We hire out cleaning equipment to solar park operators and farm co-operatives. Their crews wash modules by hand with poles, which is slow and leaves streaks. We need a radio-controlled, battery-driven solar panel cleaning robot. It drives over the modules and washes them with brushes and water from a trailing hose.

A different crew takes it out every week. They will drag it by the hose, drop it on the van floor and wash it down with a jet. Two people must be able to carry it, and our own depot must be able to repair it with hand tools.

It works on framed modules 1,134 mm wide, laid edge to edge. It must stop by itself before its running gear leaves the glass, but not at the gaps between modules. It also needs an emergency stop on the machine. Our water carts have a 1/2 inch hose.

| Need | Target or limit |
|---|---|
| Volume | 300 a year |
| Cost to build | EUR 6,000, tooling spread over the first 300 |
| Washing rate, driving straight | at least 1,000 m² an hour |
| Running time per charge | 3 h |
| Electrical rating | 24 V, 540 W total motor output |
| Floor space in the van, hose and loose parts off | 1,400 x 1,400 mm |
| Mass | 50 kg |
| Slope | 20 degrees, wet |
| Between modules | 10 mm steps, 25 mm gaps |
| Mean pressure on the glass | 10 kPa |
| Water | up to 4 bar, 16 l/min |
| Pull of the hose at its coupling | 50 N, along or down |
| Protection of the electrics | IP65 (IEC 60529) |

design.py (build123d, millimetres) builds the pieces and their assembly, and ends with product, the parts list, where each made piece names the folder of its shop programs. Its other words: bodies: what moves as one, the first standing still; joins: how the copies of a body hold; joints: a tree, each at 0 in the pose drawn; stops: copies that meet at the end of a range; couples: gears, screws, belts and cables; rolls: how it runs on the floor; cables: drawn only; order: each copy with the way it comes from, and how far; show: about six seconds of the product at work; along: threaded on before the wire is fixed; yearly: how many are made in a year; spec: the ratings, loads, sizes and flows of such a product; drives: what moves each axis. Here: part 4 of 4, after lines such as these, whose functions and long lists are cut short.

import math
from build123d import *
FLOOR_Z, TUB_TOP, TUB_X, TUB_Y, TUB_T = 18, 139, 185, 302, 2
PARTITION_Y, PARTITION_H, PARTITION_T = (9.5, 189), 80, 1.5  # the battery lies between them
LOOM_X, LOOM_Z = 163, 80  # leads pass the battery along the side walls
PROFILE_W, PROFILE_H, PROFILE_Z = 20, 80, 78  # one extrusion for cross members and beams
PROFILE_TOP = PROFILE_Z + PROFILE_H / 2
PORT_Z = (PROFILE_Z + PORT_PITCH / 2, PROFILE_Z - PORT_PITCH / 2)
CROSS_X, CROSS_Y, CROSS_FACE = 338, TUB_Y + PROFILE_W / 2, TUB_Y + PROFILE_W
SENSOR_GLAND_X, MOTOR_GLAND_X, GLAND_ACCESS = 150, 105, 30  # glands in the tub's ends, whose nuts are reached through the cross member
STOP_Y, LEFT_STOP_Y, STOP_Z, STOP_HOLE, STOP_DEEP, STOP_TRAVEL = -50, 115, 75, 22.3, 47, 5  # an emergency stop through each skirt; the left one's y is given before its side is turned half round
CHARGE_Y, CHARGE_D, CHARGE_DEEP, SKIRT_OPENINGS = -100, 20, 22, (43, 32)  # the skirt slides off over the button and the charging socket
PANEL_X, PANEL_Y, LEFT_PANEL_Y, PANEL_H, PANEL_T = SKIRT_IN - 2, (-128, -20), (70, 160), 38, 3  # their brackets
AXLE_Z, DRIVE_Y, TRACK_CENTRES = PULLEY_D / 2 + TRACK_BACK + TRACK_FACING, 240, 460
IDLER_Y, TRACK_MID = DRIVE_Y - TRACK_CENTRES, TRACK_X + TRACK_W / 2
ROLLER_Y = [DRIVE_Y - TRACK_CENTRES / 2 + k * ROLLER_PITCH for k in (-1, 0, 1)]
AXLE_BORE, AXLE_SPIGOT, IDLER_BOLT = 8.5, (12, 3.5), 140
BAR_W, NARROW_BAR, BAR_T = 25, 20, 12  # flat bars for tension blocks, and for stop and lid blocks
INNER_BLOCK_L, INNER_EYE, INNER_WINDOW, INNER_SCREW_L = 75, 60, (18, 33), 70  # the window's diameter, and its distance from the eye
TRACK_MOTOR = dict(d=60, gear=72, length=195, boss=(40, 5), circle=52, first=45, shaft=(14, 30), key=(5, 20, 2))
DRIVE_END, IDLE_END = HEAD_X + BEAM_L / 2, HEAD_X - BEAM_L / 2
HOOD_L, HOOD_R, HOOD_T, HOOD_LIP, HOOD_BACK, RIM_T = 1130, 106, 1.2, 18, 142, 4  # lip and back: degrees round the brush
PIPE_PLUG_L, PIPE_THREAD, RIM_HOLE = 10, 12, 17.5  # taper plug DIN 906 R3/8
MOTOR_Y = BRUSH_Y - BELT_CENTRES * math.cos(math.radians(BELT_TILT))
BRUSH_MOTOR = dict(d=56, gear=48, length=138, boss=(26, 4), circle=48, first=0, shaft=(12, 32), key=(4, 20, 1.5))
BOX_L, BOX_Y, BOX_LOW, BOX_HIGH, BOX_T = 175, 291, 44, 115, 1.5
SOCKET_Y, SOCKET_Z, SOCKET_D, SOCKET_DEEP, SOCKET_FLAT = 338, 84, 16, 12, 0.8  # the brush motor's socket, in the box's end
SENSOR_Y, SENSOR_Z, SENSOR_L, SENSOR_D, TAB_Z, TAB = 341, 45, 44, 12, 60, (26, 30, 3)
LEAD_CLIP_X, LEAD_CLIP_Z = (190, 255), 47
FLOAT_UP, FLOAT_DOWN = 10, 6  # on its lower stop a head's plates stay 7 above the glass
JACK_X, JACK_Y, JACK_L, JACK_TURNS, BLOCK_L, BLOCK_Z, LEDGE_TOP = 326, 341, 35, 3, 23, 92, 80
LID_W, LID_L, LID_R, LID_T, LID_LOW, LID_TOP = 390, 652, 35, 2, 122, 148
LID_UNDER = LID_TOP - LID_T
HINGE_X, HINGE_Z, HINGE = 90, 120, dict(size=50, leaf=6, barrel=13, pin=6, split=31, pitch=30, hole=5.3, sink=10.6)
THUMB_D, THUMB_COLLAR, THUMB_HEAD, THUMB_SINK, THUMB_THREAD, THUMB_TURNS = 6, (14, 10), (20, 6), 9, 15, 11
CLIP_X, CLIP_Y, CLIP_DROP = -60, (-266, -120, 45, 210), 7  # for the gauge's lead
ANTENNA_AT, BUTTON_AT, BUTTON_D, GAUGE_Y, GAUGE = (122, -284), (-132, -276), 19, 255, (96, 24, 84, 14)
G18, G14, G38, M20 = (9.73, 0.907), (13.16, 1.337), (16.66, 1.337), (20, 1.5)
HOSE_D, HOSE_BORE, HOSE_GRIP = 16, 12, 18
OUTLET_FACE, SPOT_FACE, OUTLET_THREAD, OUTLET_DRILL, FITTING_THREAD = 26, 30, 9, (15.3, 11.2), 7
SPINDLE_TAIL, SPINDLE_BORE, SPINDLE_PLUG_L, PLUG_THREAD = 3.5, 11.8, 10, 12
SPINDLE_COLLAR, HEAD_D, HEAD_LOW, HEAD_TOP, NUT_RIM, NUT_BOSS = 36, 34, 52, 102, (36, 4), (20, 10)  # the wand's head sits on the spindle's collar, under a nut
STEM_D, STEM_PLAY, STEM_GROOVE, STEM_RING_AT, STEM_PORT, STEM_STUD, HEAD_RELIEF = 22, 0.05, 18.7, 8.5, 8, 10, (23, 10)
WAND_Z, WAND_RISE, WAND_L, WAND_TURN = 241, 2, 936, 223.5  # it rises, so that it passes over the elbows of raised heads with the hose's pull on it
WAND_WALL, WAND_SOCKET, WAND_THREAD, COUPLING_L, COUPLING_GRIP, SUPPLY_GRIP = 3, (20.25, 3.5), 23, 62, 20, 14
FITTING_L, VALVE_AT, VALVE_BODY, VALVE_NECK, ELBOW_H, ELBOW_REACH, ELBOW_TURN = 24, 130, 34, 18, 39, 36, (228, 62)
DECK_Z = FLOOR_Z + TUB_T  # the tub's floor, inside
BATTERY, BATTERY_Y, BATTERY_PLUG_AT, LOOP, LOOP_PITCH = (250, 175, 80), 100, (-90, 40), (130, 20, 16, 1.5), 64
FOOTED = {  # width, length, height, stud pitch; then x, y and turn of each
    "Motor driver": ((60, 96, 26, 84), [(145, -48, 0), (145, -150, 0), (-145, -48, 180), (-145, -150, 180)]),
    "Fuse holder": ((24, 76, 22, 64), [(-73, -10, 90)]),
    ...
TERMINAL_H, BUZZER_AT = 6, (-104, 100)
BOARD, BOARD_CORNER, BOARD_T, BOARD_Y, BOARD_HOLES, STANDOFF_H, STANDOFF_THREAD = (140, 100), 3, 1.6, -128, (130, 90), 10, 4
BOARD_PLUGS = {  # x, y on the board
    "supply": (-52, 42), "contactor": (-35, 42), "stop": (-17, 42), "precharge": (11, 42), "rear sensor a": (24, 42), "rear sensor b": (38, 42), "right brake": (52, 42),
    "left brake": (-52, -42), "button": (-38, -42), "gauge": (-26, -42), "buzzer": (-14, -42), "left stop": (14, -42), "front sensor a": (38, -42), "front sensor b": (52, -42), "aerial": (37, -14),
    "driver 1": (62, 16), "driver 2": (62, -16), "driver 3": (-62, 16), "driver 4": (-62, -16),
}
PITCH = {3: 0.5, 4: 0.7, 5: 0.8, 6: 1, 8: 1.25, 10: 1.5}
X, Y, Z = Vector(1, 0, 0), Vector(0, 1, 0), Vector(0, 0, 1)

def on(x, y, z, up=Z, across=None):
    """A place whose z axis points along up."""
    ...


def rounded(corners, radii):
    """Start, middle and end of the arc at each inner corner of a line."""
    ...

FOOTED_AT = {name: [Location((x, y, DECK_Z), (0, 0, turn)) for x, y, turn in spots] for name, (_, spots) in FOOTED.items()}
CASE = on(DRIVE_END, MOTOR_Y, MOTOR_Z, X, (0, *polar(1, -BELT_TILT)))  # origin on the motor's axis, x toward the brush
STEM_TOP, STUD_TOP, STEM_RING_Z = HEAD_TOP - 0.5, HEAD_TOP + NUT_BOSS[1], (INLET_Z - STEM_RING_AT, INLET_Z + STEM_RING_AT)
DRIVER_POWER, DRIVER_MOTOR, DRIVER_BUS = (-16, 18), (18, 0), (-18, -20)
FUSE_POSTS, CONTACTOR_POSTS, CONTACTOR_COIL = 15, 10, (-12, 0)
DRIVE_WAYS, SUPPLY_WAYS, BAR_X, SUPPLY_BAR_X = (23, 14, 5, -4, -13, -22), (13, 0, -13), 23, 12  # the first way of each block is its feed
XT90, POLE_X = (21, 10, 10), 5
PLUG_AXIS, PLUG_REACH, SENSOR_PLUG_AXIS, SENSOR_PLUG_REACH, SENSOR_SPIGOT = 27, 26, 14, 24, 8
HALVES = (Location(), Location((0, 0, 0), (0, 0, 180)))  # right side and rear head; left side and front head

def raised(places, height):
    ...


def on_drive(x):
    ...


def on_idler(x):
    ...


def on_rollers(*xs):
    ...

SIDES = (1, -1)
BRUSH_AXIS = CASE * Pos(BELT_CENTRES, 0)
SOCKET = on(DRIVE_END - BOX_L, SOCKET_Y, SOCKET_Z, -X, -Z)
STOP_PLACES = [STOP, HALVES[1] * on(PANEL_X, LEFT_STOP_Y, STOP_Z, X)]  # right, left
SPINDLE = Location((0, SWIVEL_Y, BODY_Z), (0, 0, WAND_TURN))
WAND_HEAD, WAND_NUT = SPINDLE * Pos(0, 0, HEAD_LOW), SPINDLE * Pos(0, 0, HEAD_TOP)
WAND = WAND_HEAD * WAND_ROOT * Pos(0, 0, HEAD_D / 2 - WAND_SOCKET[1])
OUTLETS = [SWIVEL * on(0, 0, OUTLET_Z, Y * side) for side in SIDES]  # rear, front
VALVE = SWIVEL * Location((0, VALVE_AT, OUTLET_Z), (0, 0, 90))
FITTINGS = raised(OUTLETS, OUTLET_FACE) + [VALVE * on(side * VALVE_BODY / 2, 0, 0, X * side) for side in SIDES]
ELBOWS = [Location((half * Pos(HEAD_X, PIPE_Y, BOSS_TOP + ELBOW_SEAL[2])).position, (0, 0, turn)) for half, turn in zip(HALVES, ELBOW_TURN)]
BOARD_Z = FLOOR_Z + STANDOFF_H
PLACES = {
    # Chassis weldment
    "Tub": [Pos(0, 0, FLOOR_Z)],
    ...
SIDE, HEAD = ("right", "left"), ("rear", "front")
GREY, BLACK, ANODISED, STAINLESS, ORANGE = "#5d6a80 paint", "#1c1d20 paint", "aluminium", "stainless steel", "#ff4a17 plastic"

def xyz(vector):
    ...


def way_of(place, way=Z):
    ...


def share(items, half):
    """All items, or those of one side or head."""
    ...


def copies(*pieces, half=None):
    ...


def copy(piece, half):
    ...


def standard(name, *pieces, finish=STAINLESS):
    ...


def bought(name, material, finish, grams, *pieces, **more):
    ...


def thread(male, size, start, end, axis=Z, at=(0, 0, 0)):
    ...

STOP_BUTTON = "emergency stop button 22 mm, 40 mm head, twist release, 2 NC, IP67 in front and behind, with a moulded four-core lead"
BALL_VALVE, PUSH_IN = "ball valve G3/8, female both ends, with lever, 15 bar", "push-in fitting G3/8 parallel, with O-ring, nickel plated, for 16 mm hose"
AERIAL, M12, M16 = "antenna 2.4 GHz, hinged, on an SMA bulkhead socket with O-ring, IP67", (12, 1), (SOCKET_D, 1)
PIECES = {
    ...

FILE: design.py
    **bought(PUSH_IN, "brass", "nickel", 42, "Hose fitting", threads=[thread(True, G38, 0, -FITTING_THREAD)]),
    **bought(PUSH_IN, "acetal", "black plastic", 2, "Fitting collar"),
    **bought("polyurethane hose 16 x 12", "TPU", ORANGE, 9, "Link hose", tube=HOSE_D),
    **bought(BALL_VALVE, "brass", "brass", 65, "Valve body", threads=[thread(False, G38, side * VALVE_BODY / 2, side * (VALVE_BODY / 2 - FITTING_THREAD - 1), X) for side in SIDES]),
    **bought(BALL_VALVE, "brass", "chrome", 20, "Valve ball"),
    **bought(BALL_VALVE, "pvc", "#1f7a55 plastic", 0.6, "Valve grip"),
    **bought("hose quick coupling M20 x 1.5 with flat seal, for 1/2 inch hose", "brass", "brass", 170, "Hose coupling", threads=[thread(False, M20, 0, COUPLING_GRIP)]),
    **bought("taper screw plug DIN906 R1/4, stainless, hexagon socket 7", "stainless steel 316", STAINLESS, 8, "Spindle plug", threads=[thread(True, G14, 0, -SPINDLE_PLUG_L)]),
    **bought("taper screw plug R3/8, hexagon socket 8, glass-filled nylon, 10 bar", "PA6-GF30", "black plastic", 2.6, "Pipe plug", threads=[thread(True, G38, 0, -PIPE_PLUG_L)]),
    # Electrics
    **bought("lithium battery pack 24 V 35 Ah, 7S7P 21700, 60 A, with protection board, thermistor and lifting loops", "cells in a plastic case", "#20304a plastic", 4500, "Battery"),
    **bought("battery plug XT90, 90 A, keyed", "pa6", "yellow plastic", 9, "Battery plug"),
    **bought("fuse holder with a 50 A 32 V bolt-down fuse", "pa6", "black plastic", 45, "Fuse holder"),
    **bought("contactor 24 V coil 3 W, 80 A contacts", "pa6 and copper", "black plastic", 180, "Contactor"),
    **bought("blade fuse block with minus bar, 100 A: four fuses of 15 A and one of 2 A", "pa6 and brass", "black plastic", 110, "Drive fuses"),
    **bought("blade fuse block with minus bar, 50 A: fuses of 5 A and 10 A", "pa6 and brass", "black plastic", 50, "Supply fuses"),
    **bought("brushless motor driver 24 V 15 A, RS485, with Hall inputs and an enable input", "aluminium", "black paint", 160, "Motor driver"),
    **bought("ultrasonic distance sensor M12, 24 V, analogue output 0 to 10 V over 20 to 200 mm, IP67, with M12 connector", "brass", "nickel", 22, "Edge sensor", threads=[thread(True, M12, 0, SENSOR_L)]),
    **bought("panel nut M12 x 1", "brass", "nickel", 4, "Sensor nut", threads=[thread(False, M12, 0, 4)]),
    **bought("circular angled plug M12 A, 3 poles, IP67, on a moulded lead", "pa6", "black plastic", 9, "Sensor plug", threads=[thread(False, M12, -SENSOR_SPIGOT, 0)]),
    **bought("circular panel socket M16, rear mount, with O-ring, 3 poles of 15 A and 5 for signals, keyed, IP67 in front and behind, potted on the motor's lead", "brass and pa6", "nickel", 25, "Head socket", threads=[thread(True, M16, -BOX_T, 7)]),
    **bought("panel nut M16 x 1", "brass", "nickel", 2.3, "Socket nut", threads=[thread(False, M16, 0, 2.5)]),
    **bought("circular angled push-pull plug, 3 poles of 15 A and 5 for signals, keyed, IP67, on a moulded lead", "pa6", "black plastic", 20, "Head plug"),
    **bought("charging socket M20, 2 poles of 15 A, keyed, IP67 in front and behind, with a moulded lead", "pa6 and brass", "black plastic", 22, "Charge socket", threads=[thread(True, M20, 0, -12), thread(True, M20, 3, 14)]),
    **bought("lock nut M20 x 1.5", "pa6", "black plastic", 1, "Charge socket nut", threads=[thread(False, M20, 0, 3)]),
    **bought("sealing cap M20 x 1.5, IP67, on a tether", "pa6", "black plastic", 4.5, "Charge cap", threads=[thread(False, M20, 0, 11.5)]),  # the tether is left off
    **standard("GLAND M12", "Cable gland", finish="black plastic"),
    **standard("GLAND M16", "Power gland", finish="black plastic"),
    **bought("lock nut M16 x 1.5", "pa6", "black plastic", 1, "Power gland nut", threads=[thread(False, (16, 1.5), 0, 4)]),
    **bought("membrane vent plug M12 x 1.5, IP68", "pa6", "black plastic", 3, "Vent", threads=[thread(True, (12, 1.5), 0, -8)]),
    **bought("panel buzzer 24 V, 90 dB, M12, IP67", "pa6", "black plastic", 9, "Buzzer", threads=[thread(True, (12, 1.5), 0, -10)]),
    **bought("lock nut M12 x 1.5", "pa6", "black plastic", 1, "Wall nut", threads=[thread(False, (12, 1.5), 0, 4)]),
    **bought(STOP_BUTTON, "pa6", "yellow plastic", 14, "Stop button", threads=[thread(True, (22, 1.5), -0.5, -13)]),
    **bought(STOP_BUTTON, "pa6", "red plastic", 14, "Stop button head"),
    **bought(STOP_BUTTON, "pa6", "grey plastic", 4, "Stop button nut", threads=[thread(False, (22, 1.5), 0, 6)]),
    **bought(STOP_BUTTON, "pa6", "grey plastic", 28, "Stop button contacts"),
    **bought("latching push switch 19 mm, 24 V 3 A, IP67", "stainless steel 304", STAINLESS, 22, "Power button", threads=[thread(True, (BUTTON_D, 1), 0, -16)]),
    **bought("panel nut M19 x 1", "brass", "nickel", 3, "Button nut", threads=[thread(False, (BUTTON_D, 1), 0, 3)]),
    **bought("battery charge gauge 24 V, LED bar, IP67, self-adhesive", "pc", "#d8dce0 plastic", 20, "Charge gauge"),
    **bought(AERIAL, "brass", "brass", 8, "Antenna base", threads=[thread(True, (6.35, 0.706), 0, -9)]),
    **bought(AERIAL, "tpe", "black plastic", 4, "Antenna"),
    **bought("panel nut 1/4-36", "brass", "brass", 0.3, "Antenna nut", threads=[thread(False, (6.35, 0.706), 0, 2)]),
}


def join(kind, piece, onto):
    """Joins each copy of a piece to the copy of the other that has its turn."""
    these, those = copies(piece), copies(onto)
    return [[name, those[k * len(those) // len(these)], kind] for k, name in enumerate(these)]


WELDS = (  # TIG; the seams of the tub, the inlet bosses and the wand run all round and are leak tested
    ("Tub end", "Tub"), ("Partition", "Tub"), ("Track rail", "Tub"), ("Stop bracket", "Track rail"), ("Lid block", "Cross member"), ("Hinge pad", "Front cross member"),
    ("Lug pad", "Beam"), ("Lug", "Lug pad"), ("Stop block", "Lug pad"), ("Motor box wall", "Motor box"), ("Case rim", "Case face"), ("Case post", "Case face"),
    ("Hood rim", "Hood"), ("Idle hood rim", "Hood"), ("Spray pipe", "Hood"), ("Hood rim", "Spray pipe"), ("Idle hood rim", "Spray pipe"), ("Inlet boss", "Spray pipe"), ("Wand", "Wand head"),
    ("Lid rim", "Lid top"), ("Front lid rim", "Lid top"), ("Front lid rim", "Lid rim"), ("Lid rib", "Lid top"), ("Lid cross rib", "Lid top"),
)
PRESS_FITS = (
    ("Unit stud", "Tub"), ("Strap stud", "Tub"), ("Board standoff", "Tub"), ("Box clinch nut", "Motor box wall"),  # clinched: the sheet flows into their grooves
    ("Rail clinch nut", "Track rail"), ("Pad clinch nut", "Hinge pad"), ("Rim clinch nut", "Front lid rim"),
    ("Shaft seal", "Drive housing"), ("Pivot bush", "Lug"),  # sold oversize for an H7 or H8 bore, drawn as fitted
    ("Drive bearing inner", "Drive shaft"), ("Idler bearing outer", "Idler"), ("Roller bearing outer", "Roller"), ("Swivel bearing outer", "Swivel body"),  # the other rings slip on, up to a circlip
    ("Core pin", "Core plug"), ("Wand head pin", "Wand head"), ("Battery plug", "Battery"), ("Valve grip", "Valve ball"),  # the pins are sold oversize for a drilled hole, drawn as fitted
    ("Head plug", "Head socket"),  # held by its push-pull latch
)
DECKS, CROSS_MEMBERS = ("Right deck", "Left deck"), ("Cross member", "Front cross member")
JOINS = [
    *[row for pair in WELDS for row in join("weld", *pair)],
    *[row for pair in PRESS_FITS for row in join("press", *pair)],
    *[[name, f"{CROSS_MEMBERS[h]}-1", "weld"] for h in (0, 1) for name in (*copies("Tub end", "Ledge", "Sensor tab", half=h), copy("Track rail", 1 - h))],
    *[[copy("Tension lug", h), f"{DECKS[h]}-1", "weld"] for h in (0, 1)],
    ["Left stop bracket-1", "Track rail-2", "weld"],
    *[[*copies("Case rim", half=h), "weld"] for h in (0, 1)],
    *[[rib, cross, "weld"] for rib in copies("Lid rib") for cross in copies("Lid cross rib")],
    *[[name, f"{DECKS[h]}-1", "press"] for h in (0, 1) for name in copies("Skirt clinch nut", half=h)],
    *[[stub, plug, "press"] for h in (0, 1) for stub, plug in zip(copies("Drive stub", "Idle stub", half=h), copies("Core plug", half=h))],
    *join("snap", "Partition grommet", "Partition"), *join("stake", "Rim rivet nut", "Beam"),
    *join("glue", "Core plug", "Brush"), *join("glue", "Backing plate", "Lid top"), *join("glue", "Cable clip", "Lid top"),
    *[[name, f"{CROSS_MEMBERS[h]}-1", "glue"] for h in (0, 1) for name in copies("Lead clip", half=h)],
    *join("glue", "Lid gasket", "Lid top"), *join("glue", "Charge gauge", "Lid top"), *join("glue", "Battery pad", "Battery strap"), *join("glue", "Case gasket", "Drive plate"),
    ["Link hose-1", "Hose fitting-1", "press"], ["Link hose-1", "Hose fitting-4", "press"],  # gripped by the fittings' collets
]


def hinge(name, on_body, place, way=Z, **more):
    return {"name": name, "type": "hinge", "on": on_body, "moves": name, "at": xyz(place.position), "axis": xyz(way_of(place, way)), **more}


LID_PIECES = (
    "Lid top", "Lid rim", "Front lid rim", "Lid rib", "Lid cross rib", "Rim clinch nut", "Hinge lid leaf", "Lid leaf screw", "Lid gasket", "Backing plate", "Cable clip",
    "Swivel flange", "Flange screw", "Flange nut seal", "Flange nut", "Swivel body", "Body screw", "Swivel bearing outer", "Hose fitting", "Fitting collar", "Link hose",
    "Valve body", "Antenna base", "Antenna", "Antenna nut", "Power button", "Button nut", "Charge gauge",
)
THUMBS = {f"thumb screw {k + 1}": name for k, name in enumerate(copies("Thumb screw"))}
HINGE_PIN = on(0, -LID_L / 2 - HINGE["barrel"] / 2, HINGE_Z, X)
LID_EDGE = Vector(HINGE["barrel"] / 2, LID_TOP - HINGE_Z)  # from the pin; past centre it comes down on the front hood's flange
LID_OPEN = round(180 - math.degrees(math.asin((PROFILE_TOP + HOOD_T - HINGE_Z) / LID_EDGE.length) + math.atan2(LID_EDGE.Y, LID_EDGE.X)) - 0.5)
NUT_OFF, WAND_OFF = round(360 * NUT_BOSS[1] / PITCH[STEM_STUD]), STUD_TOP - HEAD_LOW
LID_FREED = {"swivel": 180 - WAND_TURN, "wand nut": NUT_OFF, "wand": WAND_OFF, **dict.fromkeys(THUMBS, 360 * THUMB_TURNS)}
BODIES = {
    "frame": ["Tub-1"],
    "lid": copies(*LID_PIECES),
    **{name: [screw] for name, screw in THUMBS.items()},
    "swivel": copies("Swivel spindle", "Swivel bearing inner", "Spindle O-ring", "Spindle circlip", "Spindle plug", "Stem O-ring"),
    "wand nut": copies("Wand nut"),
    "wand": copies("Wand head", "Wand head pin", "Wand", "Hose coupling"),
    "valve": copies("Valve ball", "Valve grip"),
    "right stop button": ["Stop button head-1"],
    "left stop button": ["Stop button head-2"],
}
JOINTS = [
    # The lid opens only for a spare battery or a repair: with the water off, the wand is swung to the side, lifted off its spindle and laid down,
    # and the rear hose is drawn from its push-in fitting. The hinges' friction holds the lid from 45 degrees up.
    hinge("lid", "frame", HINGE_PIN, range=[0, LID_OPEN], after=LID_FREED, holds_by=["Hinge lid leaf-1", "Hinge frame leaf-1"]),
    *[
        {**hinge(name, "frame", place, range=[0, round(360 * THUMB_THREAD / PITCH[THUMB_D])], pitch=PITCH[THUMB_D], holds_by=[screw, block], comes_out=True), "type": "screw"}
        for (name, screw), block, place in zip(THUMBS.items(), copies("Lid block"), PLACES["Thumb screw"])
    ],
    hinge("swivel", "lid", SPINDLE, holds_by="load"),  # the hose pulls it round
    {**hinge("wand nut", "swivel", WAND_NUT, range=[0, NUT_OFF], pitch=PITCH[STEM_STUD], holds_by=["Wand nut-1", "Wand head-1"], comes_out=True), "type": "screw"},
    {**hinge("wand", "swivel", WAND_HEAD, range=[0, WAND_OFF], after={"wand nut": NUT_OFF}, holds_by=["Wand nut-1", "Wand head-1"], comes_out=True), "type": "slide"},
    hinge("valve", "lid", VALVE, -Z, range=[0, 90], holds_by=["Valve ball-1", "Valve body-1"]),
    *[
        {**hinge(f"{side} stop button", "frame", place, -Z, range=[0, STOP_TRAVEL], holds_by=[f"Stop button head-{k + 1}", f"Stop button-{k + 1}"]), "type": "slide"}
        for k, (side, place) in enumerate(zip(SIDE, STOP_PLACES))
    ],
]
COUPLES, STOPS, DRIVES = [], [{"joint": "lid", "at": LID_OPEN, "between": ["Lid top-1", "Hood-2"]}], []
HEAD_PIECES = (
    "Beam", "Lug pad", "Lug", "Stop block", "Pivot bush", "Motor box", "Motor box wall", "Box clinch nut", "Box screw", "Head socket", "Socket nut", "Head plug",
    "Drive plate", "Idle plate", "Plate screw", "Brush gearmotor", "Motor bolt", "Belt cam", "Cam screw", "Brush bearing unit", "Brush unit screw", "Brush belt", "Case gasket",
    "Case face", "Case rim", "Case post", "Case screw", "Hood", "Hood rim", "Idle hood rim", "Rim rivet nut", "Rim screw", "Spray pipe", "Pipe plug", "Inlet boss", "Nozzle",
    "Elbow seal", "Elbow", "Hood screw",
)

for h, (side, head) in enumerate(zip(SIDE, HEAD)):
    forward = Z if h == 0 else -Z  # every wheel counts about +x
    track, idler, float_, brush, motor = f"{side} track", f"{side} idler", f"{head} head", f"{head} brush", f"{head} brush motor"
    pulleys, set_screws = copies("Belt pulley", half=h), copies("Pulley set screw", half=h)
    BODIES[track] = copies("Track gearmotor shaft", "Drive shaft", "Drive bearing inner", "Pulley spacer", "Track key", "Drive pulley", "Pulley circlip", "Track bearing ring", "Track ring screw", half=h)
    BODIES[idler] = copies("Idler", "Idler bearing outer", half=h)
    BODIES[float_] = copies(*HEAD_PIECES, half=h)
    BODIES[brush] = copies("Brush", "Core plug", "Drive stub", "Idle stub", "Core pin", "Brush key", "Brush bearing ring", "Brush ring screw", half=h) + [pulleys[1], set_screws[1]]
    BODIES[motor] = [copy("Brush gearmotor shaft", h), pulleys[0], set_screws[0]]
    JOINTS += [hinge(track, "frame", HALVES[h] * on_drive(TRACK_MID), forward), hinge(idler, "frame", HALVES[h] * on_idler(TRACK_MID), forward)]
    COUPLES.append({"follows": idler, "drive": track, "between": [copy("Idler", h), copy("Drive pulley", h)], "belt": copy("Track", h)})
    for k, (roller, place) in enumerate(zip(copies("Roller", half=h), on_rollers(TRACK_MID))):
        name = f"{side} roller {k + 1}"
        BODIES[name] = [roller] + copies("Roller bearing outer", half=h)[2 * k:2 * k + 2]
        JOINTS.append(hinge(name, "frame", HALVES[h] * place, forward))
        COUPLES.append({"follows": name, "drive": track, "between": [roller, copy("Drive pulley", h)], "belt": copy("Track", h)})
    jacks = [f"{head} height screw {k + 1}" for k in range(2)]
    # A head rests on its height screws by its own weight, and what it runs over lifts it
    JOINTS.append(hinge(float_, "frame", HALVES[h] * on(0, CROSS_Y, PORT_Z[0], X), range=[-FLOAT_DOWN, FLOAT_UP], after={name: 360 * JACK_TURNS for name in jacks}, holds_by="load"))
    STOPS += [{"joint": float_, "at": end, "between": [copy("Lug", h), copies("Pivot screw", half=h)[1]]} for end in (-FLOAT_DOWN, FLOAT_UP)]
    for name, screw, lock, block, place in zip(jacks, *[copies(piece, half=h) for piece in ("Height screw", "Height lock nut", "Stop block")], share(PLACES["Height screw"], h)):
        # Backed out, it lowers the head and at last comes out. It also turns in, which lifts the head, and its lock nut turns on its own
        BODIES[name] = [screw, lock]
        turns = (BLOCK_Z + BAR_T - LEDGE_TOP) / PITCH[8]
        JOINTS.append({**hinge(name, float_, place, range=[0, round(360 * turns)], pitch=PITCH[8], holds_by=[lock, block], comes_out=True), "type": "screw"})
    JOINTS += [hinge(brush, float_, HALVES[h] * BRUSH_AXIS), hinge(motor, float_, HALVES[h] * CASE)]
    COUPLES.append({"follows": motor, "drive": brush, "between": pulleys, "belt": copy("Brush belt", h)})
    DRIVES += [
        {"joint": track, "by": copies("Track gearmotor", "Track gearmotor shaft", half=h), "rated": 15, "peak": 30, "speed": 360, "brake": True},
        {"joint": brush, "by": copies("Brush gearmotor", "Brush gearmotor shaft", half=h), "rated": 3.4, "peak": 6.5, "speed": 2250},  # the peak is what the driver's 15 A gives
    ]


# Leads and hoses


def lead(d, finish, *corners, bodies=("frame",)):
    """Straight runs between corners of three diameters' radius; the last of the bodies holds all further points."""
    line = [Vector(*p) for p in corners]
    runs = [(b - a).normalized() for a, b in zip(line, line[1:])]
    points = [(line[0], runs[0])]
    for (start, _, end), before, after in zip(rounded(line, [3.2 * d] * len(line)), runs, runs[1:]):
        points += [(start, before), (end, after)]
    points.append((line[-1], runs[-1]))
    return {"d": d, "finish": finish, "through": [[bodies[min(k, len(bodies) - 1)], xyz(p), xyz(way)] for k, (p, way) in enumerate(points)]}


def arch(d, finish, start, end, height, *between):
    """Up from one terminal, across at that height and on to the other."""
    return lead(d, finish, start, *[(x, y, height) for x, y, *_ in (start, *between, end)], end)


def hose(d, finish, *points):
    return {"d": d, "finish": finish, "through": [[body, xyz(p), xyz(Vector(*way).normalized())] for body, p, way in points]}


def terminal(unit, x, y, number=0):
    return tuple((FOOTED_AT[unit][number] * Pos(x, y, FOOTED[unit][0][2] + TERMINAL_H)).position)


def plug(name):
    return BOARD_PLUGS[name][0], BOARD_PLUGS[name][1] + BOARD_Y, BOARD_Z + BOARD_T


def moved(point, x=0, y=0, z=0):
    return tuple(Vector(*point) + Vector(x, y, z))


RED, DARK, SHEATH = "red plastic", "black plastic", "grey plastic"
MAIN, FEED, MOTOR_LEAD, SIGNAL = 5, 3, 7, 3.6  # 6 mm2; 1.5 mm2; 3 x 1.5 mm2 with five Hall wires; up to four cores of 0.25 mm2
PACK = [(BATTERY_PLUG_AT[0] + side * POLE_X, BATTERY_PLUG_AT[1], DECK_Z + BATTERY[2] - XT90[2]) for side in (-1, 1)]
FUSE_IN, FUSE_OUT = [terminal("Fuse holder", 0, side * FUSE_POSTS) for side in SIDES]
PLUS, MINUS = [[terminal("Drive fuses", side * BAR_X, y) for y in DRIVE_WAYS] for side in (-1, 1)]

SUPPLY_PLUS, SUPPLY_MINUS = [[terminal("Supply fuses", side * SUPPLY_BAR_X, y) for y in SUPPLY_WAYS] for side in (-1, 1)]
PHASES = [terminal("Motor driver", DRIVER_MOTOR[0], y, k) for k, y in enumerate((22, -22, -22, 22))]
CLIP_Z = LID_UNDER - CLIP_DROP
MOTOR_BACK = [tuple((place * Pos(0, 0, -TRACK_MOTOR["length"])).position) for place in PLACES["Track gearmotor"]]


def in_half(h, *points):
    return [tuple((HALVES[h] * Pos(*p)).position) for p in points]


def up_from(start, height, *between):
    return [start, *[(x, y, height) for x, y, *_ in (start, *between)]]


def past_battery(name, side, lane, height):
    """From the board across to a side wall, and through the grommets of both partitions; lane: -1 or 1 across them."""
    x, z = side * LOOM_X + 3 * lane, LOOM_Z + 4.5
    return [*up_from(plug(name), height, (plug(name)[0] + side * 20, -100), (x, -72)), (x, -12, z), (x, PARTITION_Y[1] + 14, z)]


def sensor_lead(h, side, *inside):
    """From the board over the track motor, through a gland and along the gap to a sensor's plug."""
    x, top = side * SENSOR_GLAND_X, SENSOR_Z + SENSOR_L + SENSOR_PLUG_AXIS
    outlet = side * (TRACK_MID - SENSOR_PLUG_REACH)
    way = (x, DRIVE_Y + 6, 104), (x, DRIVE_Y + 28, PROFILE_Z), (x, SENSOR_Y, PROFILE_Z), (outlet - side * 40, SENSOR_Y, top), (outlet, SENSOR_Y, top)
    return lead(SIGNAL, DARK, *inside, *in_half(h, *way))


def brush_lead(h, *inside):
    """From the plug on the motor box in a slack bow under the lug, in clips along the cross member, and through a gland to its driver."""
    (x, y, z), run = (SOCKET * Pos(PLUG_REACH, 0, PLUG_AXIS)).position, CROSS_FACE + CLIP_DROP
    gap = (x, y, z), (x, y, z - 27), (LEAD_CLIP_X[1] + 12, run, LEAD_CLIP_Z), (LEAD_CLIP_X[0] - 28, run, LEAD_CLIP_Z), (MOTOR_GLAND_X, run + 5, PROFILE_Z)
    tub = (MOTOR_GLAND_X, DRIVE_Y + 22, PROFILE_Z), (MOTOR_GLAND_X, DRIVE_Y - 2, 110)
    return lead(MOTOR_LEAD, DARK, *in_half(h, *gap, *tub), *inside, bodies=[f"{HEAD[h]} head"] * 3 + ["frame"])


def pigtail(h):
    """The brush motor's own sheathed lead lies in a loop behind it, so that its potted socket can be fitted before the motor goes in."""
    tail, back, y, z = DRIVE_END - BOX_L + SOCKET_DEEP, DRIVE_END - BRUSH_MOTOR["length"], MOTOR_Y, SOCKET_Z
    points = (
        ((tail, SOCKET_Y, z), X), ((tail + 15, y, z), -Y), ((tail + 15, y - 16, z - 16), -Z), ((tail + 15, y, z - 32), Y),
        ((tail + 13, y + 27, z - 5), Z), ((tail + 10, y + 3, z + 20), -Y), ((back - 15, y - 19, z), -Z), ((back, y - 19, z - 15), X),
    )
    return hose(5, DARK, *[(f"{HEAD[h]} head", (HALVES[h] * Pos(*p)).position, way_of(HALVES[h], way)) for p, way in points])


def from_lid(d, held, *corners):
    """A lead with a loop of slack by the hinges; the lid holds its first points."""
    return lead(d, DARK, *corners, bodies=["lid"] * held + ["frame"])


FRONT_MOUTH, VALVE_MOUTH = raised(FITTINGS[1:3], FITTING_L)
ELBOW_MOUTHS = [place * on(ELBOW_REACH, 0, ELBOW_H, X) for place in ELBOWS]
COUPLING_MOUTH = WAND * Pos(0, 0, WAND_L - COUPLING_GRIP + COUPLING_L)


def leaving(body, mouth, grip=HOSE_GRIP):
    return [(body, (mouth * Pos(0, 0, z)).position, way_of(mouth)) for z in (-grip, 2)]


def entering(body, mouth):
    return [(body, (mouth * Pos(0, 0, z)).position, -way_of(mouth)) for z in (2, -HOSE_GRIP)]


# Supply rails
#   24 V battery, 60 A, fused at 50 A, on 6 mm2 to the contactor and the supply fuses: 5 A to the controller and its power button, 10 A to the charging socket.
#   24 V drive bus behind the contactor, 28 A rated and 54 A for a moment, on 6 mm2 to the drive fuses: 15 A to each of four drivers, on 1.5 mm2, and 2 A to
#     the controller, which precharges the bus through a resistor and reads it back, so that it finds a welded contactor before each start.
#   5 V, 3 A and 3.3 V, 0.8 A: converters on the controller, for the processor, RS485 and radio.
# Stop buttons, right and left in series on the controller, two channels: one contact of each feeds 24 V to the contactor's coil, the precharge and both brakes; the other holds the drivers' enable inputs at 0 V.
#   The processor compares the two, and a short between them blows the controller's fuse.
# Drivers: 1 rear brush; 2 left track; 3 right track; 4 front brush. Each motor lead carries three phases (at peak 12 A for a track, 15 A for a brush) and the
#   Hall sensors; a brush's ends in a plug on its motor box. Each driver has its own lead from the controller, with RS485 and enable, and a TVS array at its plug.
# Controller outputs: contactor coil, right brake, left brake (24 V, 0.4 A each), precharge, buzzer, charge gauge. Inputs: stop buttons, drive bus, four edge
#   sensors, antenna on its SMA socket. There is no fan: the drivers lie on the tub's floor.
# Controller plugs, one kind for each pin-out: supply JST VH 2; power button Micro-Fit 2; contactor and brakes JST XH 2; sensors XH 3; drivers XH 4; stop buttons XH 5;
#   buzzer JST PH 2; charge gauge PH 3; precharge PH 4.
# Edge sensors: each sends its distance as 0 to 10 V on its third core to an analogue input; the glass, 45 away, gives 1.4 V. The set point is 65 (2.5 V), which
#   is 20 below the glass. A reading beyond it over 30 of travel (more than the gap between modules), no echo (10 V) or a broken lead (0 V) stops both tracks.
CABLES = [
    arch(MAIN, RED, PACK[0], FUSE_IN, 130),
    lead(MAIN, DARK, *up_from(PACK[1], 130, (-76, 3)), (-76, 3, 96), *up_from(MINUS[1], 96)[::-1]),
    arch(MAIN, RED, moved(FUSE_OUT, y=4), terminal("Contactor", 4, CONTACTOR_POSTS), 87),
    arch(MAIN, RED, terminal("Contactor", 4, -CONTACTOR_POSTS), PLUS[0], 87),
    arch(MAIN, RED, moved(FUSE_OUT, y=-4), SUPPLY_PLUS[0], 70),
    arch(FEED, DARK, MINUS[0], SUPPLY_MINUS[2], 58, (28, 0), (-32, 0), (-42, -32)),
    arch(FEED, RED, SUPPLY_PLUS[1], moved(plug("supply"), x=-2.5), 56),
    arch(FEED, DARK, SUPPLY_MINUS[1], moved(plug("supply"), x=2.5), 60, (-70, -64)),
    *[
        arch(FEED, finish, terminals[way], terminal("Motor driver", DRIVER_POWER[0], DRIVER_POWER[1] + pole * 5, k), height + 2 * pole, *between)
        for k, ways, height, between in ((0, (4, 5), 64, ()), (1, (3, 4), 86, ()), (2, (1, 2), 97, ((30, -46),)), (3, (2, 3), 105, ((40, -64), (-76, -72))))
        for finish, terminals, way, pole in ((RED, PLUS, ways[0], -1), (DARK, MINUS, ways[1], 1))
    ],
    arch(SIGNAL, SHEATH, plug("precharge"), PLUS[5], 57, (24, -73), (84, -73)),
    lead(MOTOR_LEAD, DARK, *up_from(SUPPLY_PLUS[2], STOP_Z, (-20, -72), (90, -72), (130, CHARGE_Y)), (PANEL_X - CHARGE_DEEP, CHARGE_Y, STOP_Z)),
    *[arch(SIGNAL, SHEATH, plug(f"driver {k + 1}"), terminal("Motor driver", *DRIVER_BUS, k), 66) for k in range(4)],
    arch(SIGNAL, SHEATH, plug("contactor"), terminal("Contactor", *CONTACTOR_COIL), 84),
    lead(5, SHEATH, *up_from(plug("stop"), 94, (20, -78), (TUB_X - 60, STOP_Y)), (TUB_X - 34, STOP_Y, STOP_Z), (PANEL_X - STOP_DEEP, STOP_Y, STOP_Z)),
    lead(5, SHEATH, *up_from(plug("left stop"), STOP_Z, (-130, -LEFT_STOP_Y)), (STOP_DEEP - PANEL_X, -LEFT_STOP_Y, STOP_Z)),
    lead(SIGNAL, SHEATH, *up_from(plug("buzzer"), 80), (40 - TUB_X, *BUZZER_AT), (10 - TUB_X, *BUZZER_AT)),
    from_lid(SIGNAL, 4, (-GAUGE[2] / 2, GAUGE_Y, CLIP_Z), (CLIP_X, GAUGE_Y, CLIP_Z), (CLIP_X, 11 - TUB_Y, CLIP_Z), (CLIP_X, 11 - TUB_Y, 106), (10, -280, 106), *up_from(plug("gauge"), 106)[::-1]),
    from_lid(SIGNAL, 2, (*BUTTON_AT, LID_TOP - 32), (*BUTTON_AT, 98), (-20, -272, 98), *up_from(plug("button"), 98)[::-1]),
    from_lid(2.8, 2, (*ANTENNA_AT, LID_TOP - 9), (*ANTENNA_AT, 114), (26, -284, 114), *up_from(plug("aerial"), 114)[::-1]),
    brush_lead(0, (LOOM_X - 24, DRIVE_Y - 14, 110), (LOOM_X, PARTITION_Y[1] + 14, LOOM_Z - 3.5), *up_from(PHASES[0], LOOM_Z - 3.5)[::-1]),
    brush_lead(1, *up_from(PHASES[3], 110)[::-1]),
    pigtail(0), pigtail(1),
    lead(MOTOR_LEAD, DARK, PHASES[1], (*PHASES[1][:2], 92), (90, -DRIVE_Y, 92), (60, -DRIVE_Y, AXLE_Z + 10), moved(MOTOR_BACK[1], z=10)),
    lead(MOTOR_LEAD, DARK, PHASES[2], (*PHASES[2][:2], LOOM_Z - 3.5), (-LOOM_X, DRIVE_Y, LOOM_Z - 3.5), (-80, DRIVE_Y, AXLE_Z + 10), moved(MOTOR_BACK[0], z=10)),
    lead(SIGNAL, SHEATH, *past_battery("right brake", -1, 1, 116), (-50, DRIVE_Y - 18, AXLE_Z), moved(MOTOR_BACK[0], y=-18)),
    lead(SIGNAL, SHEATH, *up_from(plug("left brake"), 70, (40, 44 - DRIVE_Y)), (46, 14 - DRIVE_Y, AXLE_Z - 10), moved(MOTOR_BACK[1], y=14, z=-10)),
    sensor_lead(0, -1, *past_battery("rear sensor a", -1, -1, 112)),
    sensor_lead(0, 1, *past_battery("rear sensor b", 1, 1, 104)),
    sensor_lead(1, 1, *up_from(plug("front sensor a"), 92, (-140, -204))),
    sensor_lead(1, -1, *up_from(plug("front sensor b"), 104)),
    hose(
        HOSE_D, ORANGE, *leaving("lid", VALVE_MOUTH), ("lid", (-110, 82, 162), (-0.6, 0.8, -0.08)), ("lid", (-165, 194, 158), (-0.22, 1, 0)),
        ("lid", (-170, 300, 160), (0.14, 1, 0.08)), ("rear head", (-139, 390, 172), (0.47, 0.87, 0.14)), ("rear head", (-80, 473, 181), (0.64, 0.77, 0.05)), *entering("rear head", ELBOW_MOUTHS[0]),
    ),
    hose(HOSE_D, ORANGE, *leaving("lid", FRONT_MOUTH), ("front head", (49, -400, 168), (0.05, -1, 0.1)), ("front head", (35, -484, 180), (-0.38, -0.92, 0.1)), *entering("front head", ELBOW_MOUTHS[1])),
    hose(  # the supply hose trails over the glass; its first half metre is drawn, and turns with the wand
        17, "black rubber", *leaving("wand", COUPLING_MOUTH, SUPPLY_GRIP), ("wand", (-776, -950, 232), (-0.4, -0.66, -0.64)), ("wand", (-803, -1010, 114), (-0.18, -0.45, -0.87)),
        ("wand", (-850, -1130, 8.5), (-0.37, -0.93, 0)), ("wand", (-920, -1310, 8.5), (-0.37, -0.93, 0)),
    ),
]


# Order of assembly

FIRST, SECOND = slice(0, 1), slice(1, 2)  # of a pair: drive end and idle end, lower and upper O-ring


def fit(piece, travel, half=None, way=Z, along_with=(), pick=slice(None)):
    """Steps that bring the copies of a piece in along way, in their own axes; copies that come from one side share a step."""
    steps = {}
    for k, place in list(enumerate(share(PLACES[piece], half)))[pick]:
        steps.setdefault(tuple(xyz(way_of(place, way))), []).extend(copies(name, half=half)[k] for name in (piece, *along_with))
    return [{"put": names, "from": list(direction), "travel": travel} for direction, names in steps.items()]


def bearing(name, half, pick, way):
    return fit(f"{name} bearing outer", 15, half, way, [f"{name} bearing inner"], slice(pick, pick + 1))


def group(name, steps, way, travel):
    return [{"group": name, "steps": steps}, {"put": [f"@{name}"], "from": xyz(way), "travel": travel}]


def wound(piece, half=None):
    return [{"put": [name], "in_place": "wound"} for name in copies(piece, half=half)]


def chassis_steps():
    steps = [{"put": ["Tub-1"]}, *fit("Unit stud", 20, way=-Z), *fit("Strap stud", 20, way=-Z), *fit("Board standoff", 20, way=-Z), *fit("Partition", 130, way=Y)]
    steps += fit("Tub end", 20, way=-Z) + fit("Cross member", 20, way=Y) + fit("Front cross member", 20, way=Y) + fit("Ledge", 20, way=X) + fit("Sensor tab", 20, way=Y) + fit("Lid block", 30)
    for h, side in enumerate(SIDE):
        steps += group(f"{side} hinge pad", fit("Hinge pad", 10, h) + fit("Pad clinch nut", 10, h), -Y, 15)
        steps += group(f"{side} rail", fit("Track rail", 10, h) + fit("Rail clinch nut", 15, h), way_of(HALVES[h], X), 170)
    steps += fit("Stop bracket", 20, way=X) + fit("Left stop bracket", 20, way=X) + fit("Partition grommet", 10) + fit("Cable gland", 15) + fit("Power gland", 15) + fit("Vent", 15) + fit("Buzzer", 15) + fit("Wall nut", 25) + fit("Power gland nut", 25)
    steps += fit("Stop button", 20, along_with=["Stop button head"]) + fit("Stop button nut", 15) + fit("Stop button contacts", 10, way=-Z)
    return steps + fit("Charge socket", 25) + fit("Charge socket nut", 22) + fit("Charge cap", 15)


def track_steps(h):
    side, out = SIDE[h], way_of(HALVES[h], X)
    steps = [{"put": copies("Track gearmotor", "Track gearmotor shaft", half=h), "path": [xyz(out * -35), [0, 0, 130]]}]
    housing = fit("Drive housing", 10, h) + fit("Shaft seal", 50, h, -Z) + fit("Drive bearing outer", 20, h, along_with=["Drive bearing inner"]) + fit("Housing circlip", 10, h)
    steps += group(f"{side} drive housing", housing + fit("Drive shaft", 190, h, -Z) + fit("Housing O-ring", 10, h, -Z), out, 60)
    steps += fit("Housing screw seal", 60, h) + fit("Housing screw", 60, h) + fit("Pulley spacer", 140, h) + fit("Track key", 20, h) + fit("Drive pulley", 130, h) + fit("Pulley circlip", 70, h)
    steps += fit("Roller axle", 20, h) + fit("Stay", 20, h)
    for k in range(len(ROLLER_Y)):
        roller = fit("Roller", 10, h, pick=slice(k, k + 1)) + bearing("Roller", h, 2 * k, -Z) + bearing("Roller", h, 2 * k + 1, Z)
        steps += group(f"{side} roller {k + 1}", roller, out, 90)
    idler = fit("Idler", 10, h) + bearing("Idler", h, 0, -Z) + bearing("Idler", h, 1, Z) + fit("Idler axle", 140, h, -Z) + fit("Idler circlip", 60, h)
    steps += fit("Roller circlip", 10, h) + fit("Inner tension block", 20, h) + fit("Inner tension screw", INNER_SCREW_L + 5, h) + group(f"{side} idler", idler, out, 40)
    steps += wound("Track", h)  # slipped on from the side, with the idler at the inner end of its slot
    handle = fit("Handle", 10, h) + fit("Handle foot nut", 20, h, -Z)
    deck = fit(DECKS[h], 10) + fit("Tension lug", 20, h, Y) + fit("Skirt clinch nut", 10, h) + group(f"{side} handle", handle, Z, 20) + fit("Handle nut", 15, h)
    steps += group(f"{side} deck", deck, out, 180) + fit("Deck screw", 15, h) + fit("Track bearing unit", 30, h, along_with=["Track bearing ring"]) + fit("Track unit screw", 20, h) + fit("Track ring screw", 10, h)
    return steps + fit("Stay bolt", 25, h) + fit("Tension block", 20, h) + fit("Idler bolt", IDLER_BOLT + 5, h) + fit("Tension screw", 31, h)


def electrics_steps():
    steps = [step for unit in FOOTED for step in fit(unit, 130)] + fit("Unit nut", 130) + fit("Controller", 130) + fit("Board screw", 130) + fit("Battery", 130)
    steps += group("battery strap", fit("Battery strap", 10) + fit("Battery pad", 90, way=-Z), Z, 130) + fit("Strap nut", 130) + fit("Battery plug", 60)
    return steps + fit("Edge sensor", 50) + fit("Sensor nut", 30) + fit("Sensor plug", 15) + fit("Lead clip", 15)


def lid_steps():
    spindle = fit("Swivel spindle", 10) + fit("Spindle plug", 15) + bearing("Swivel", None, 1, -Z) + fit("Spindle O-ring", 40, way=-Z, pick=SECOND) + fit("Spindle O-ring", 25, way=-Z, pick=FIRST)
    swivel = fit("Swivel body", 10) + group("spindle", spindle, Z, 50) + bearing("Swivel", None, 0, -Z) + fit("Spindle circlip", 10, way=-Z) + fit("Swivel flange", 10, way=-Z) + fit("Body screw", 20)
    lid = fit("Lid top", 10) + fit("Lid rim", 30, way=-Z) + group("front rim", fit("Front lid rim", 10) + fit("Rim clinch nut", 10), -Z, 30) + fit("Lid cross rib", 30, way=-Y) + fit("Lid rib", 30, way=-Y)
    lid += fit("Lid gasket", 30, way=-Z) + group("swivel", swivel, Z, 10) + fit("Backing plate", 30, way=-Z)
    lid += fit("Flange screw", 25) + fit("Flange nut seal", 30) + fit("Flange nut", 30)
    lid += fit("Antenna base", 15, along_with=["Antenna"]) + fit("Antenna nut", 30) + fit("Power button", 40) + fit("Button nut", 40) + fit("Charge gauge", 20) + fit("Cable clip", 30)
    lid += fit("Hinge lid leaf", 15, along_with=["Hinge frame leaf"]) + fit("Lid leaf screw", 20)
    return group("lid", lid, Z, 50) + fit("Frame leaf screw", 20) + fit("Thumb screw", 25)


def head_steps(h):
    head, end, back = HEAD[h], way_of(HALVES[h], X), way_of(HALVES[h], Y)
    steps = fit("Beam", 10, h) + fit("Lug pad", 20, h) + fit("Lug", 20, h, -X) + fit("Stop block", 20, h, -Y) + fit("Pivot bush", 10, h)
    steps += group(f"{head} height screws", fit("Height screw", 10, h) + fit("Height lock nut", 35, h, -Z), Z, 35)
    pipe = [{"group": f"{head} spray pipe", "steps": fit("Spray pipe", 10, h) + fit("Inlet boss", 10, h)}, {"put": [f"@{head} spray pipe"], "path": [xyz(back * -4), [0, 0, -60]]}]
    hood = fit("Hood", 10, h) + pipe + fit("Hood rim", 20, h, -Y) + fit("Idle hood rim", 20, h, -Y) + fit("Pipe plug", 15, h) + fit("Nozzle", 15, h) + fit("Elbow seal", 10, h) + fit("Elbow", 15, h)
    steps += fit("Rim rivet nut", 15, h) + group(f"{head} hood", hood, Z, 100) + fit("Rim screw", 20, h) + fit("Hood screw", 15, h)  # before the brush, which would be in the driver's way
    steps += group(f"{head} motor box", fit("Motor box", 10, h) + fit("Motor box wall", 80, h, Y) + fit("Box clinch nut", 10, h), -back, 20) + fit("Box screw", 30, h)
    steps += fit("Head socket", 200, h, -Z) + fit("Socket nut", 20, h)  # on the motor's lead, which is long enough for this
    plate = fit("Drive plate", 10, h) + fit("Brush gearmotor", 40, h, -Z, ["Brush gearmotor shaft"]) + fit("Motor bolt", 40, h) + fit("Belt cam", 10, h) + fit("Cam screw", 15, h)
    plate += fit("Brush bearing unit", 20, h, along_with=["Brush bearing ring"], pick=FIRST) + fit("Brush unit screw", 20, h, pick=slice(0, 2))
    steps += group(f"{head} drive plate", plate, end, 150) + fit("Plate screw", 30, h, pick=slice(0, 2))
    brush = fit("Brush", 10, h)
    for stub, pick, way in (("Drive stub", FIRST, end), ("Idle stub", SECOND, -end)):
        brush += group(f"{head} {stub.lower()}", fit("Core plug", 10, h, pick=pick) + fit(stub, 115, h, -Z), way, 60)
    steps += [{"group": f"{head} brush", "steps": brush + fit("Core pin", 100, h)}, {"put": [f"@{head} brush"], "path": [xyz(end * -70), [0, 0, -150]]}]
    plate = fit("Idle plate", 10, h) + fit("Brush bearing unit", 20, h, along_with=["Brush bearing ring"], pick=SECOND) + fit("Brush unit screw", 20, h, pick=slice(2, 4))
    steps += group(f"{head} idle plate", plate, -end, 40) + fit("Plate screw", 30, h, pick=slice(2, 4)) + fit("Brush ring screw", 10, h)
    belt = group(f"{head} belt", fit("Belt pulley", 10, h) + wound("Brush belt", h), end, 35)  # both pulleys go on with the belt round them
    steps += fit("Brush key", 10, h) + belt + fit("Pulley set screw", 15, h)
    steps += fit("Case gasket", 40, h)  # before it, the cam is turned until the belt is tight, and its screw and the motor bolts are tightened
    case = fit("Case face", 10, h) + fit("Case post", 20, h, -Z) + fit("Case rim", 20, h, -Y)
    steps += group(f"{head} case", case, end, 40) + fit("Case screw", 45, h)
    return group(f"{head} head", steps, back, 90) + fit("Pivot screw", 30, h) + fit("Head plug", 12, h)


def water_steps():
    outlets, ends = [fit("Hose fitting", 15, pair, along_with=["Fitting collar"]) for pair in (0, 1)]
    valve = group("valve", fit("Valve body", 10, along_with=["Valve ball", "Valve grip"]) + ends, way_of(OUTLETS[0]), 25)
    rings = fit("Stem O-ring", 35, pick=FIRST) + fit("Stem O-ring", 20, pick=SECOND)
    wand = group("wand", fit("Wand head", 10) + fit("Wand", 15) + fit("Wand head pin", 15, way=-Z) + fit("Hose coupling", 25), Z, WAND_OFF + 10)
    return outlets + fit("Link hose", 25) + valve + rings + wand + fit("Wand nut", 15)


def just_inside(mouth, depth):
    return xyz((mouth * Pos(0, 0, -depth)).position)


WATER = {"of": "water", "bar": 4, "bore": 5}
product = {
    "name": "Tracked twin-brush solar panel cleaning robot",
    "yearly": 300,
    "pieces": PIECES,
    "bodies": BODIES,
    "joins": JOINS,
    "joints": JOINTS,
    "stops": STOPS,
    "couples": COUPLES,
    "drives": DRIVES,
    "rolls": {"along": [0, -1, 0], "wheels": [[f"{side} track", copy("Drive pulley", h)] for h, side in enumerate(SIDE)]},  # it rolls on the tracks round these
    "cables": CABLES,
    "order": chassis_steps() + track_steps(0) + track_steps(1) + electrics_steps() + lid_steps() + head_steps(0) + head_steps(1) + water_steps(),
    "show": [
        {"move": {"rear head": 6, "front head": 6}, "seconds": 0.7},
        {"move": {"rear head": 0, "front head": 0, "rear brush": 360, "front brush": 360}, "seconds": 0.7},
        {"move": {"roll": 600, "rear brush": 3600, "front brush": 3600, "swivel": -100}, "seconds": 2.4, "steady": True},
        {"move": {"roll": 0, "rear brush": 7200, "front brush": 7200, "swivel": 0}, "seconds": 2.4, "steady": True},
    ],
    "spec": {
        "grams": 45000,
        "volts": 24, "watts": 540, "ip": 65, "run_hours": 3,  # watts: the four motors' rated output; washing draws about 210, which 80 % of the pack gives for 3.2 hours
        "loads": [
            {"on": "Hose coupling-1", "newtons": 50, "way": xyz(way_of(WAND))},
            {"on": "Hose coupling-1", "newtons": 50, "way": [0, 0, -1]},
            *[{"on": name, "newtons": 250, "way": [0, 0, 1]} for name in copies("Handle")],
            *[{"on": name, "newtons": 240, "way": [0, 0, 1]} for name in copies("Spray pipe")],  # two people who carry it by the hoods' lips
            *[{"joint": drive["joint"], "newton_metres": drive["rated"]} for drive in DRIVES],
        ],
        "flows": [
            {**WATER, "in": just_inside(COUPLING_MOUTH, 18), "out": just_inside(FRONT_MOUTH, HOSE_GRIP + 2)},
            {**WATER, "in": just_inside(COUPLING_MOUTH, 18), "out": just_inside(VALVE_MOUTH, HOSE_GRIP + 2), "open": {"valve": 0}, "shut": {"valve": 90}},
            *[{**WATER, "in": just_inside(mouth, HOSE_GRIP + 2), "out": just_inside(share(PLACES["Nozzle"], h)[0], -8), "bore": 1.5} for h, mouth in enumerate(ELBOW_MOUTHS)],
        ],
    },
}
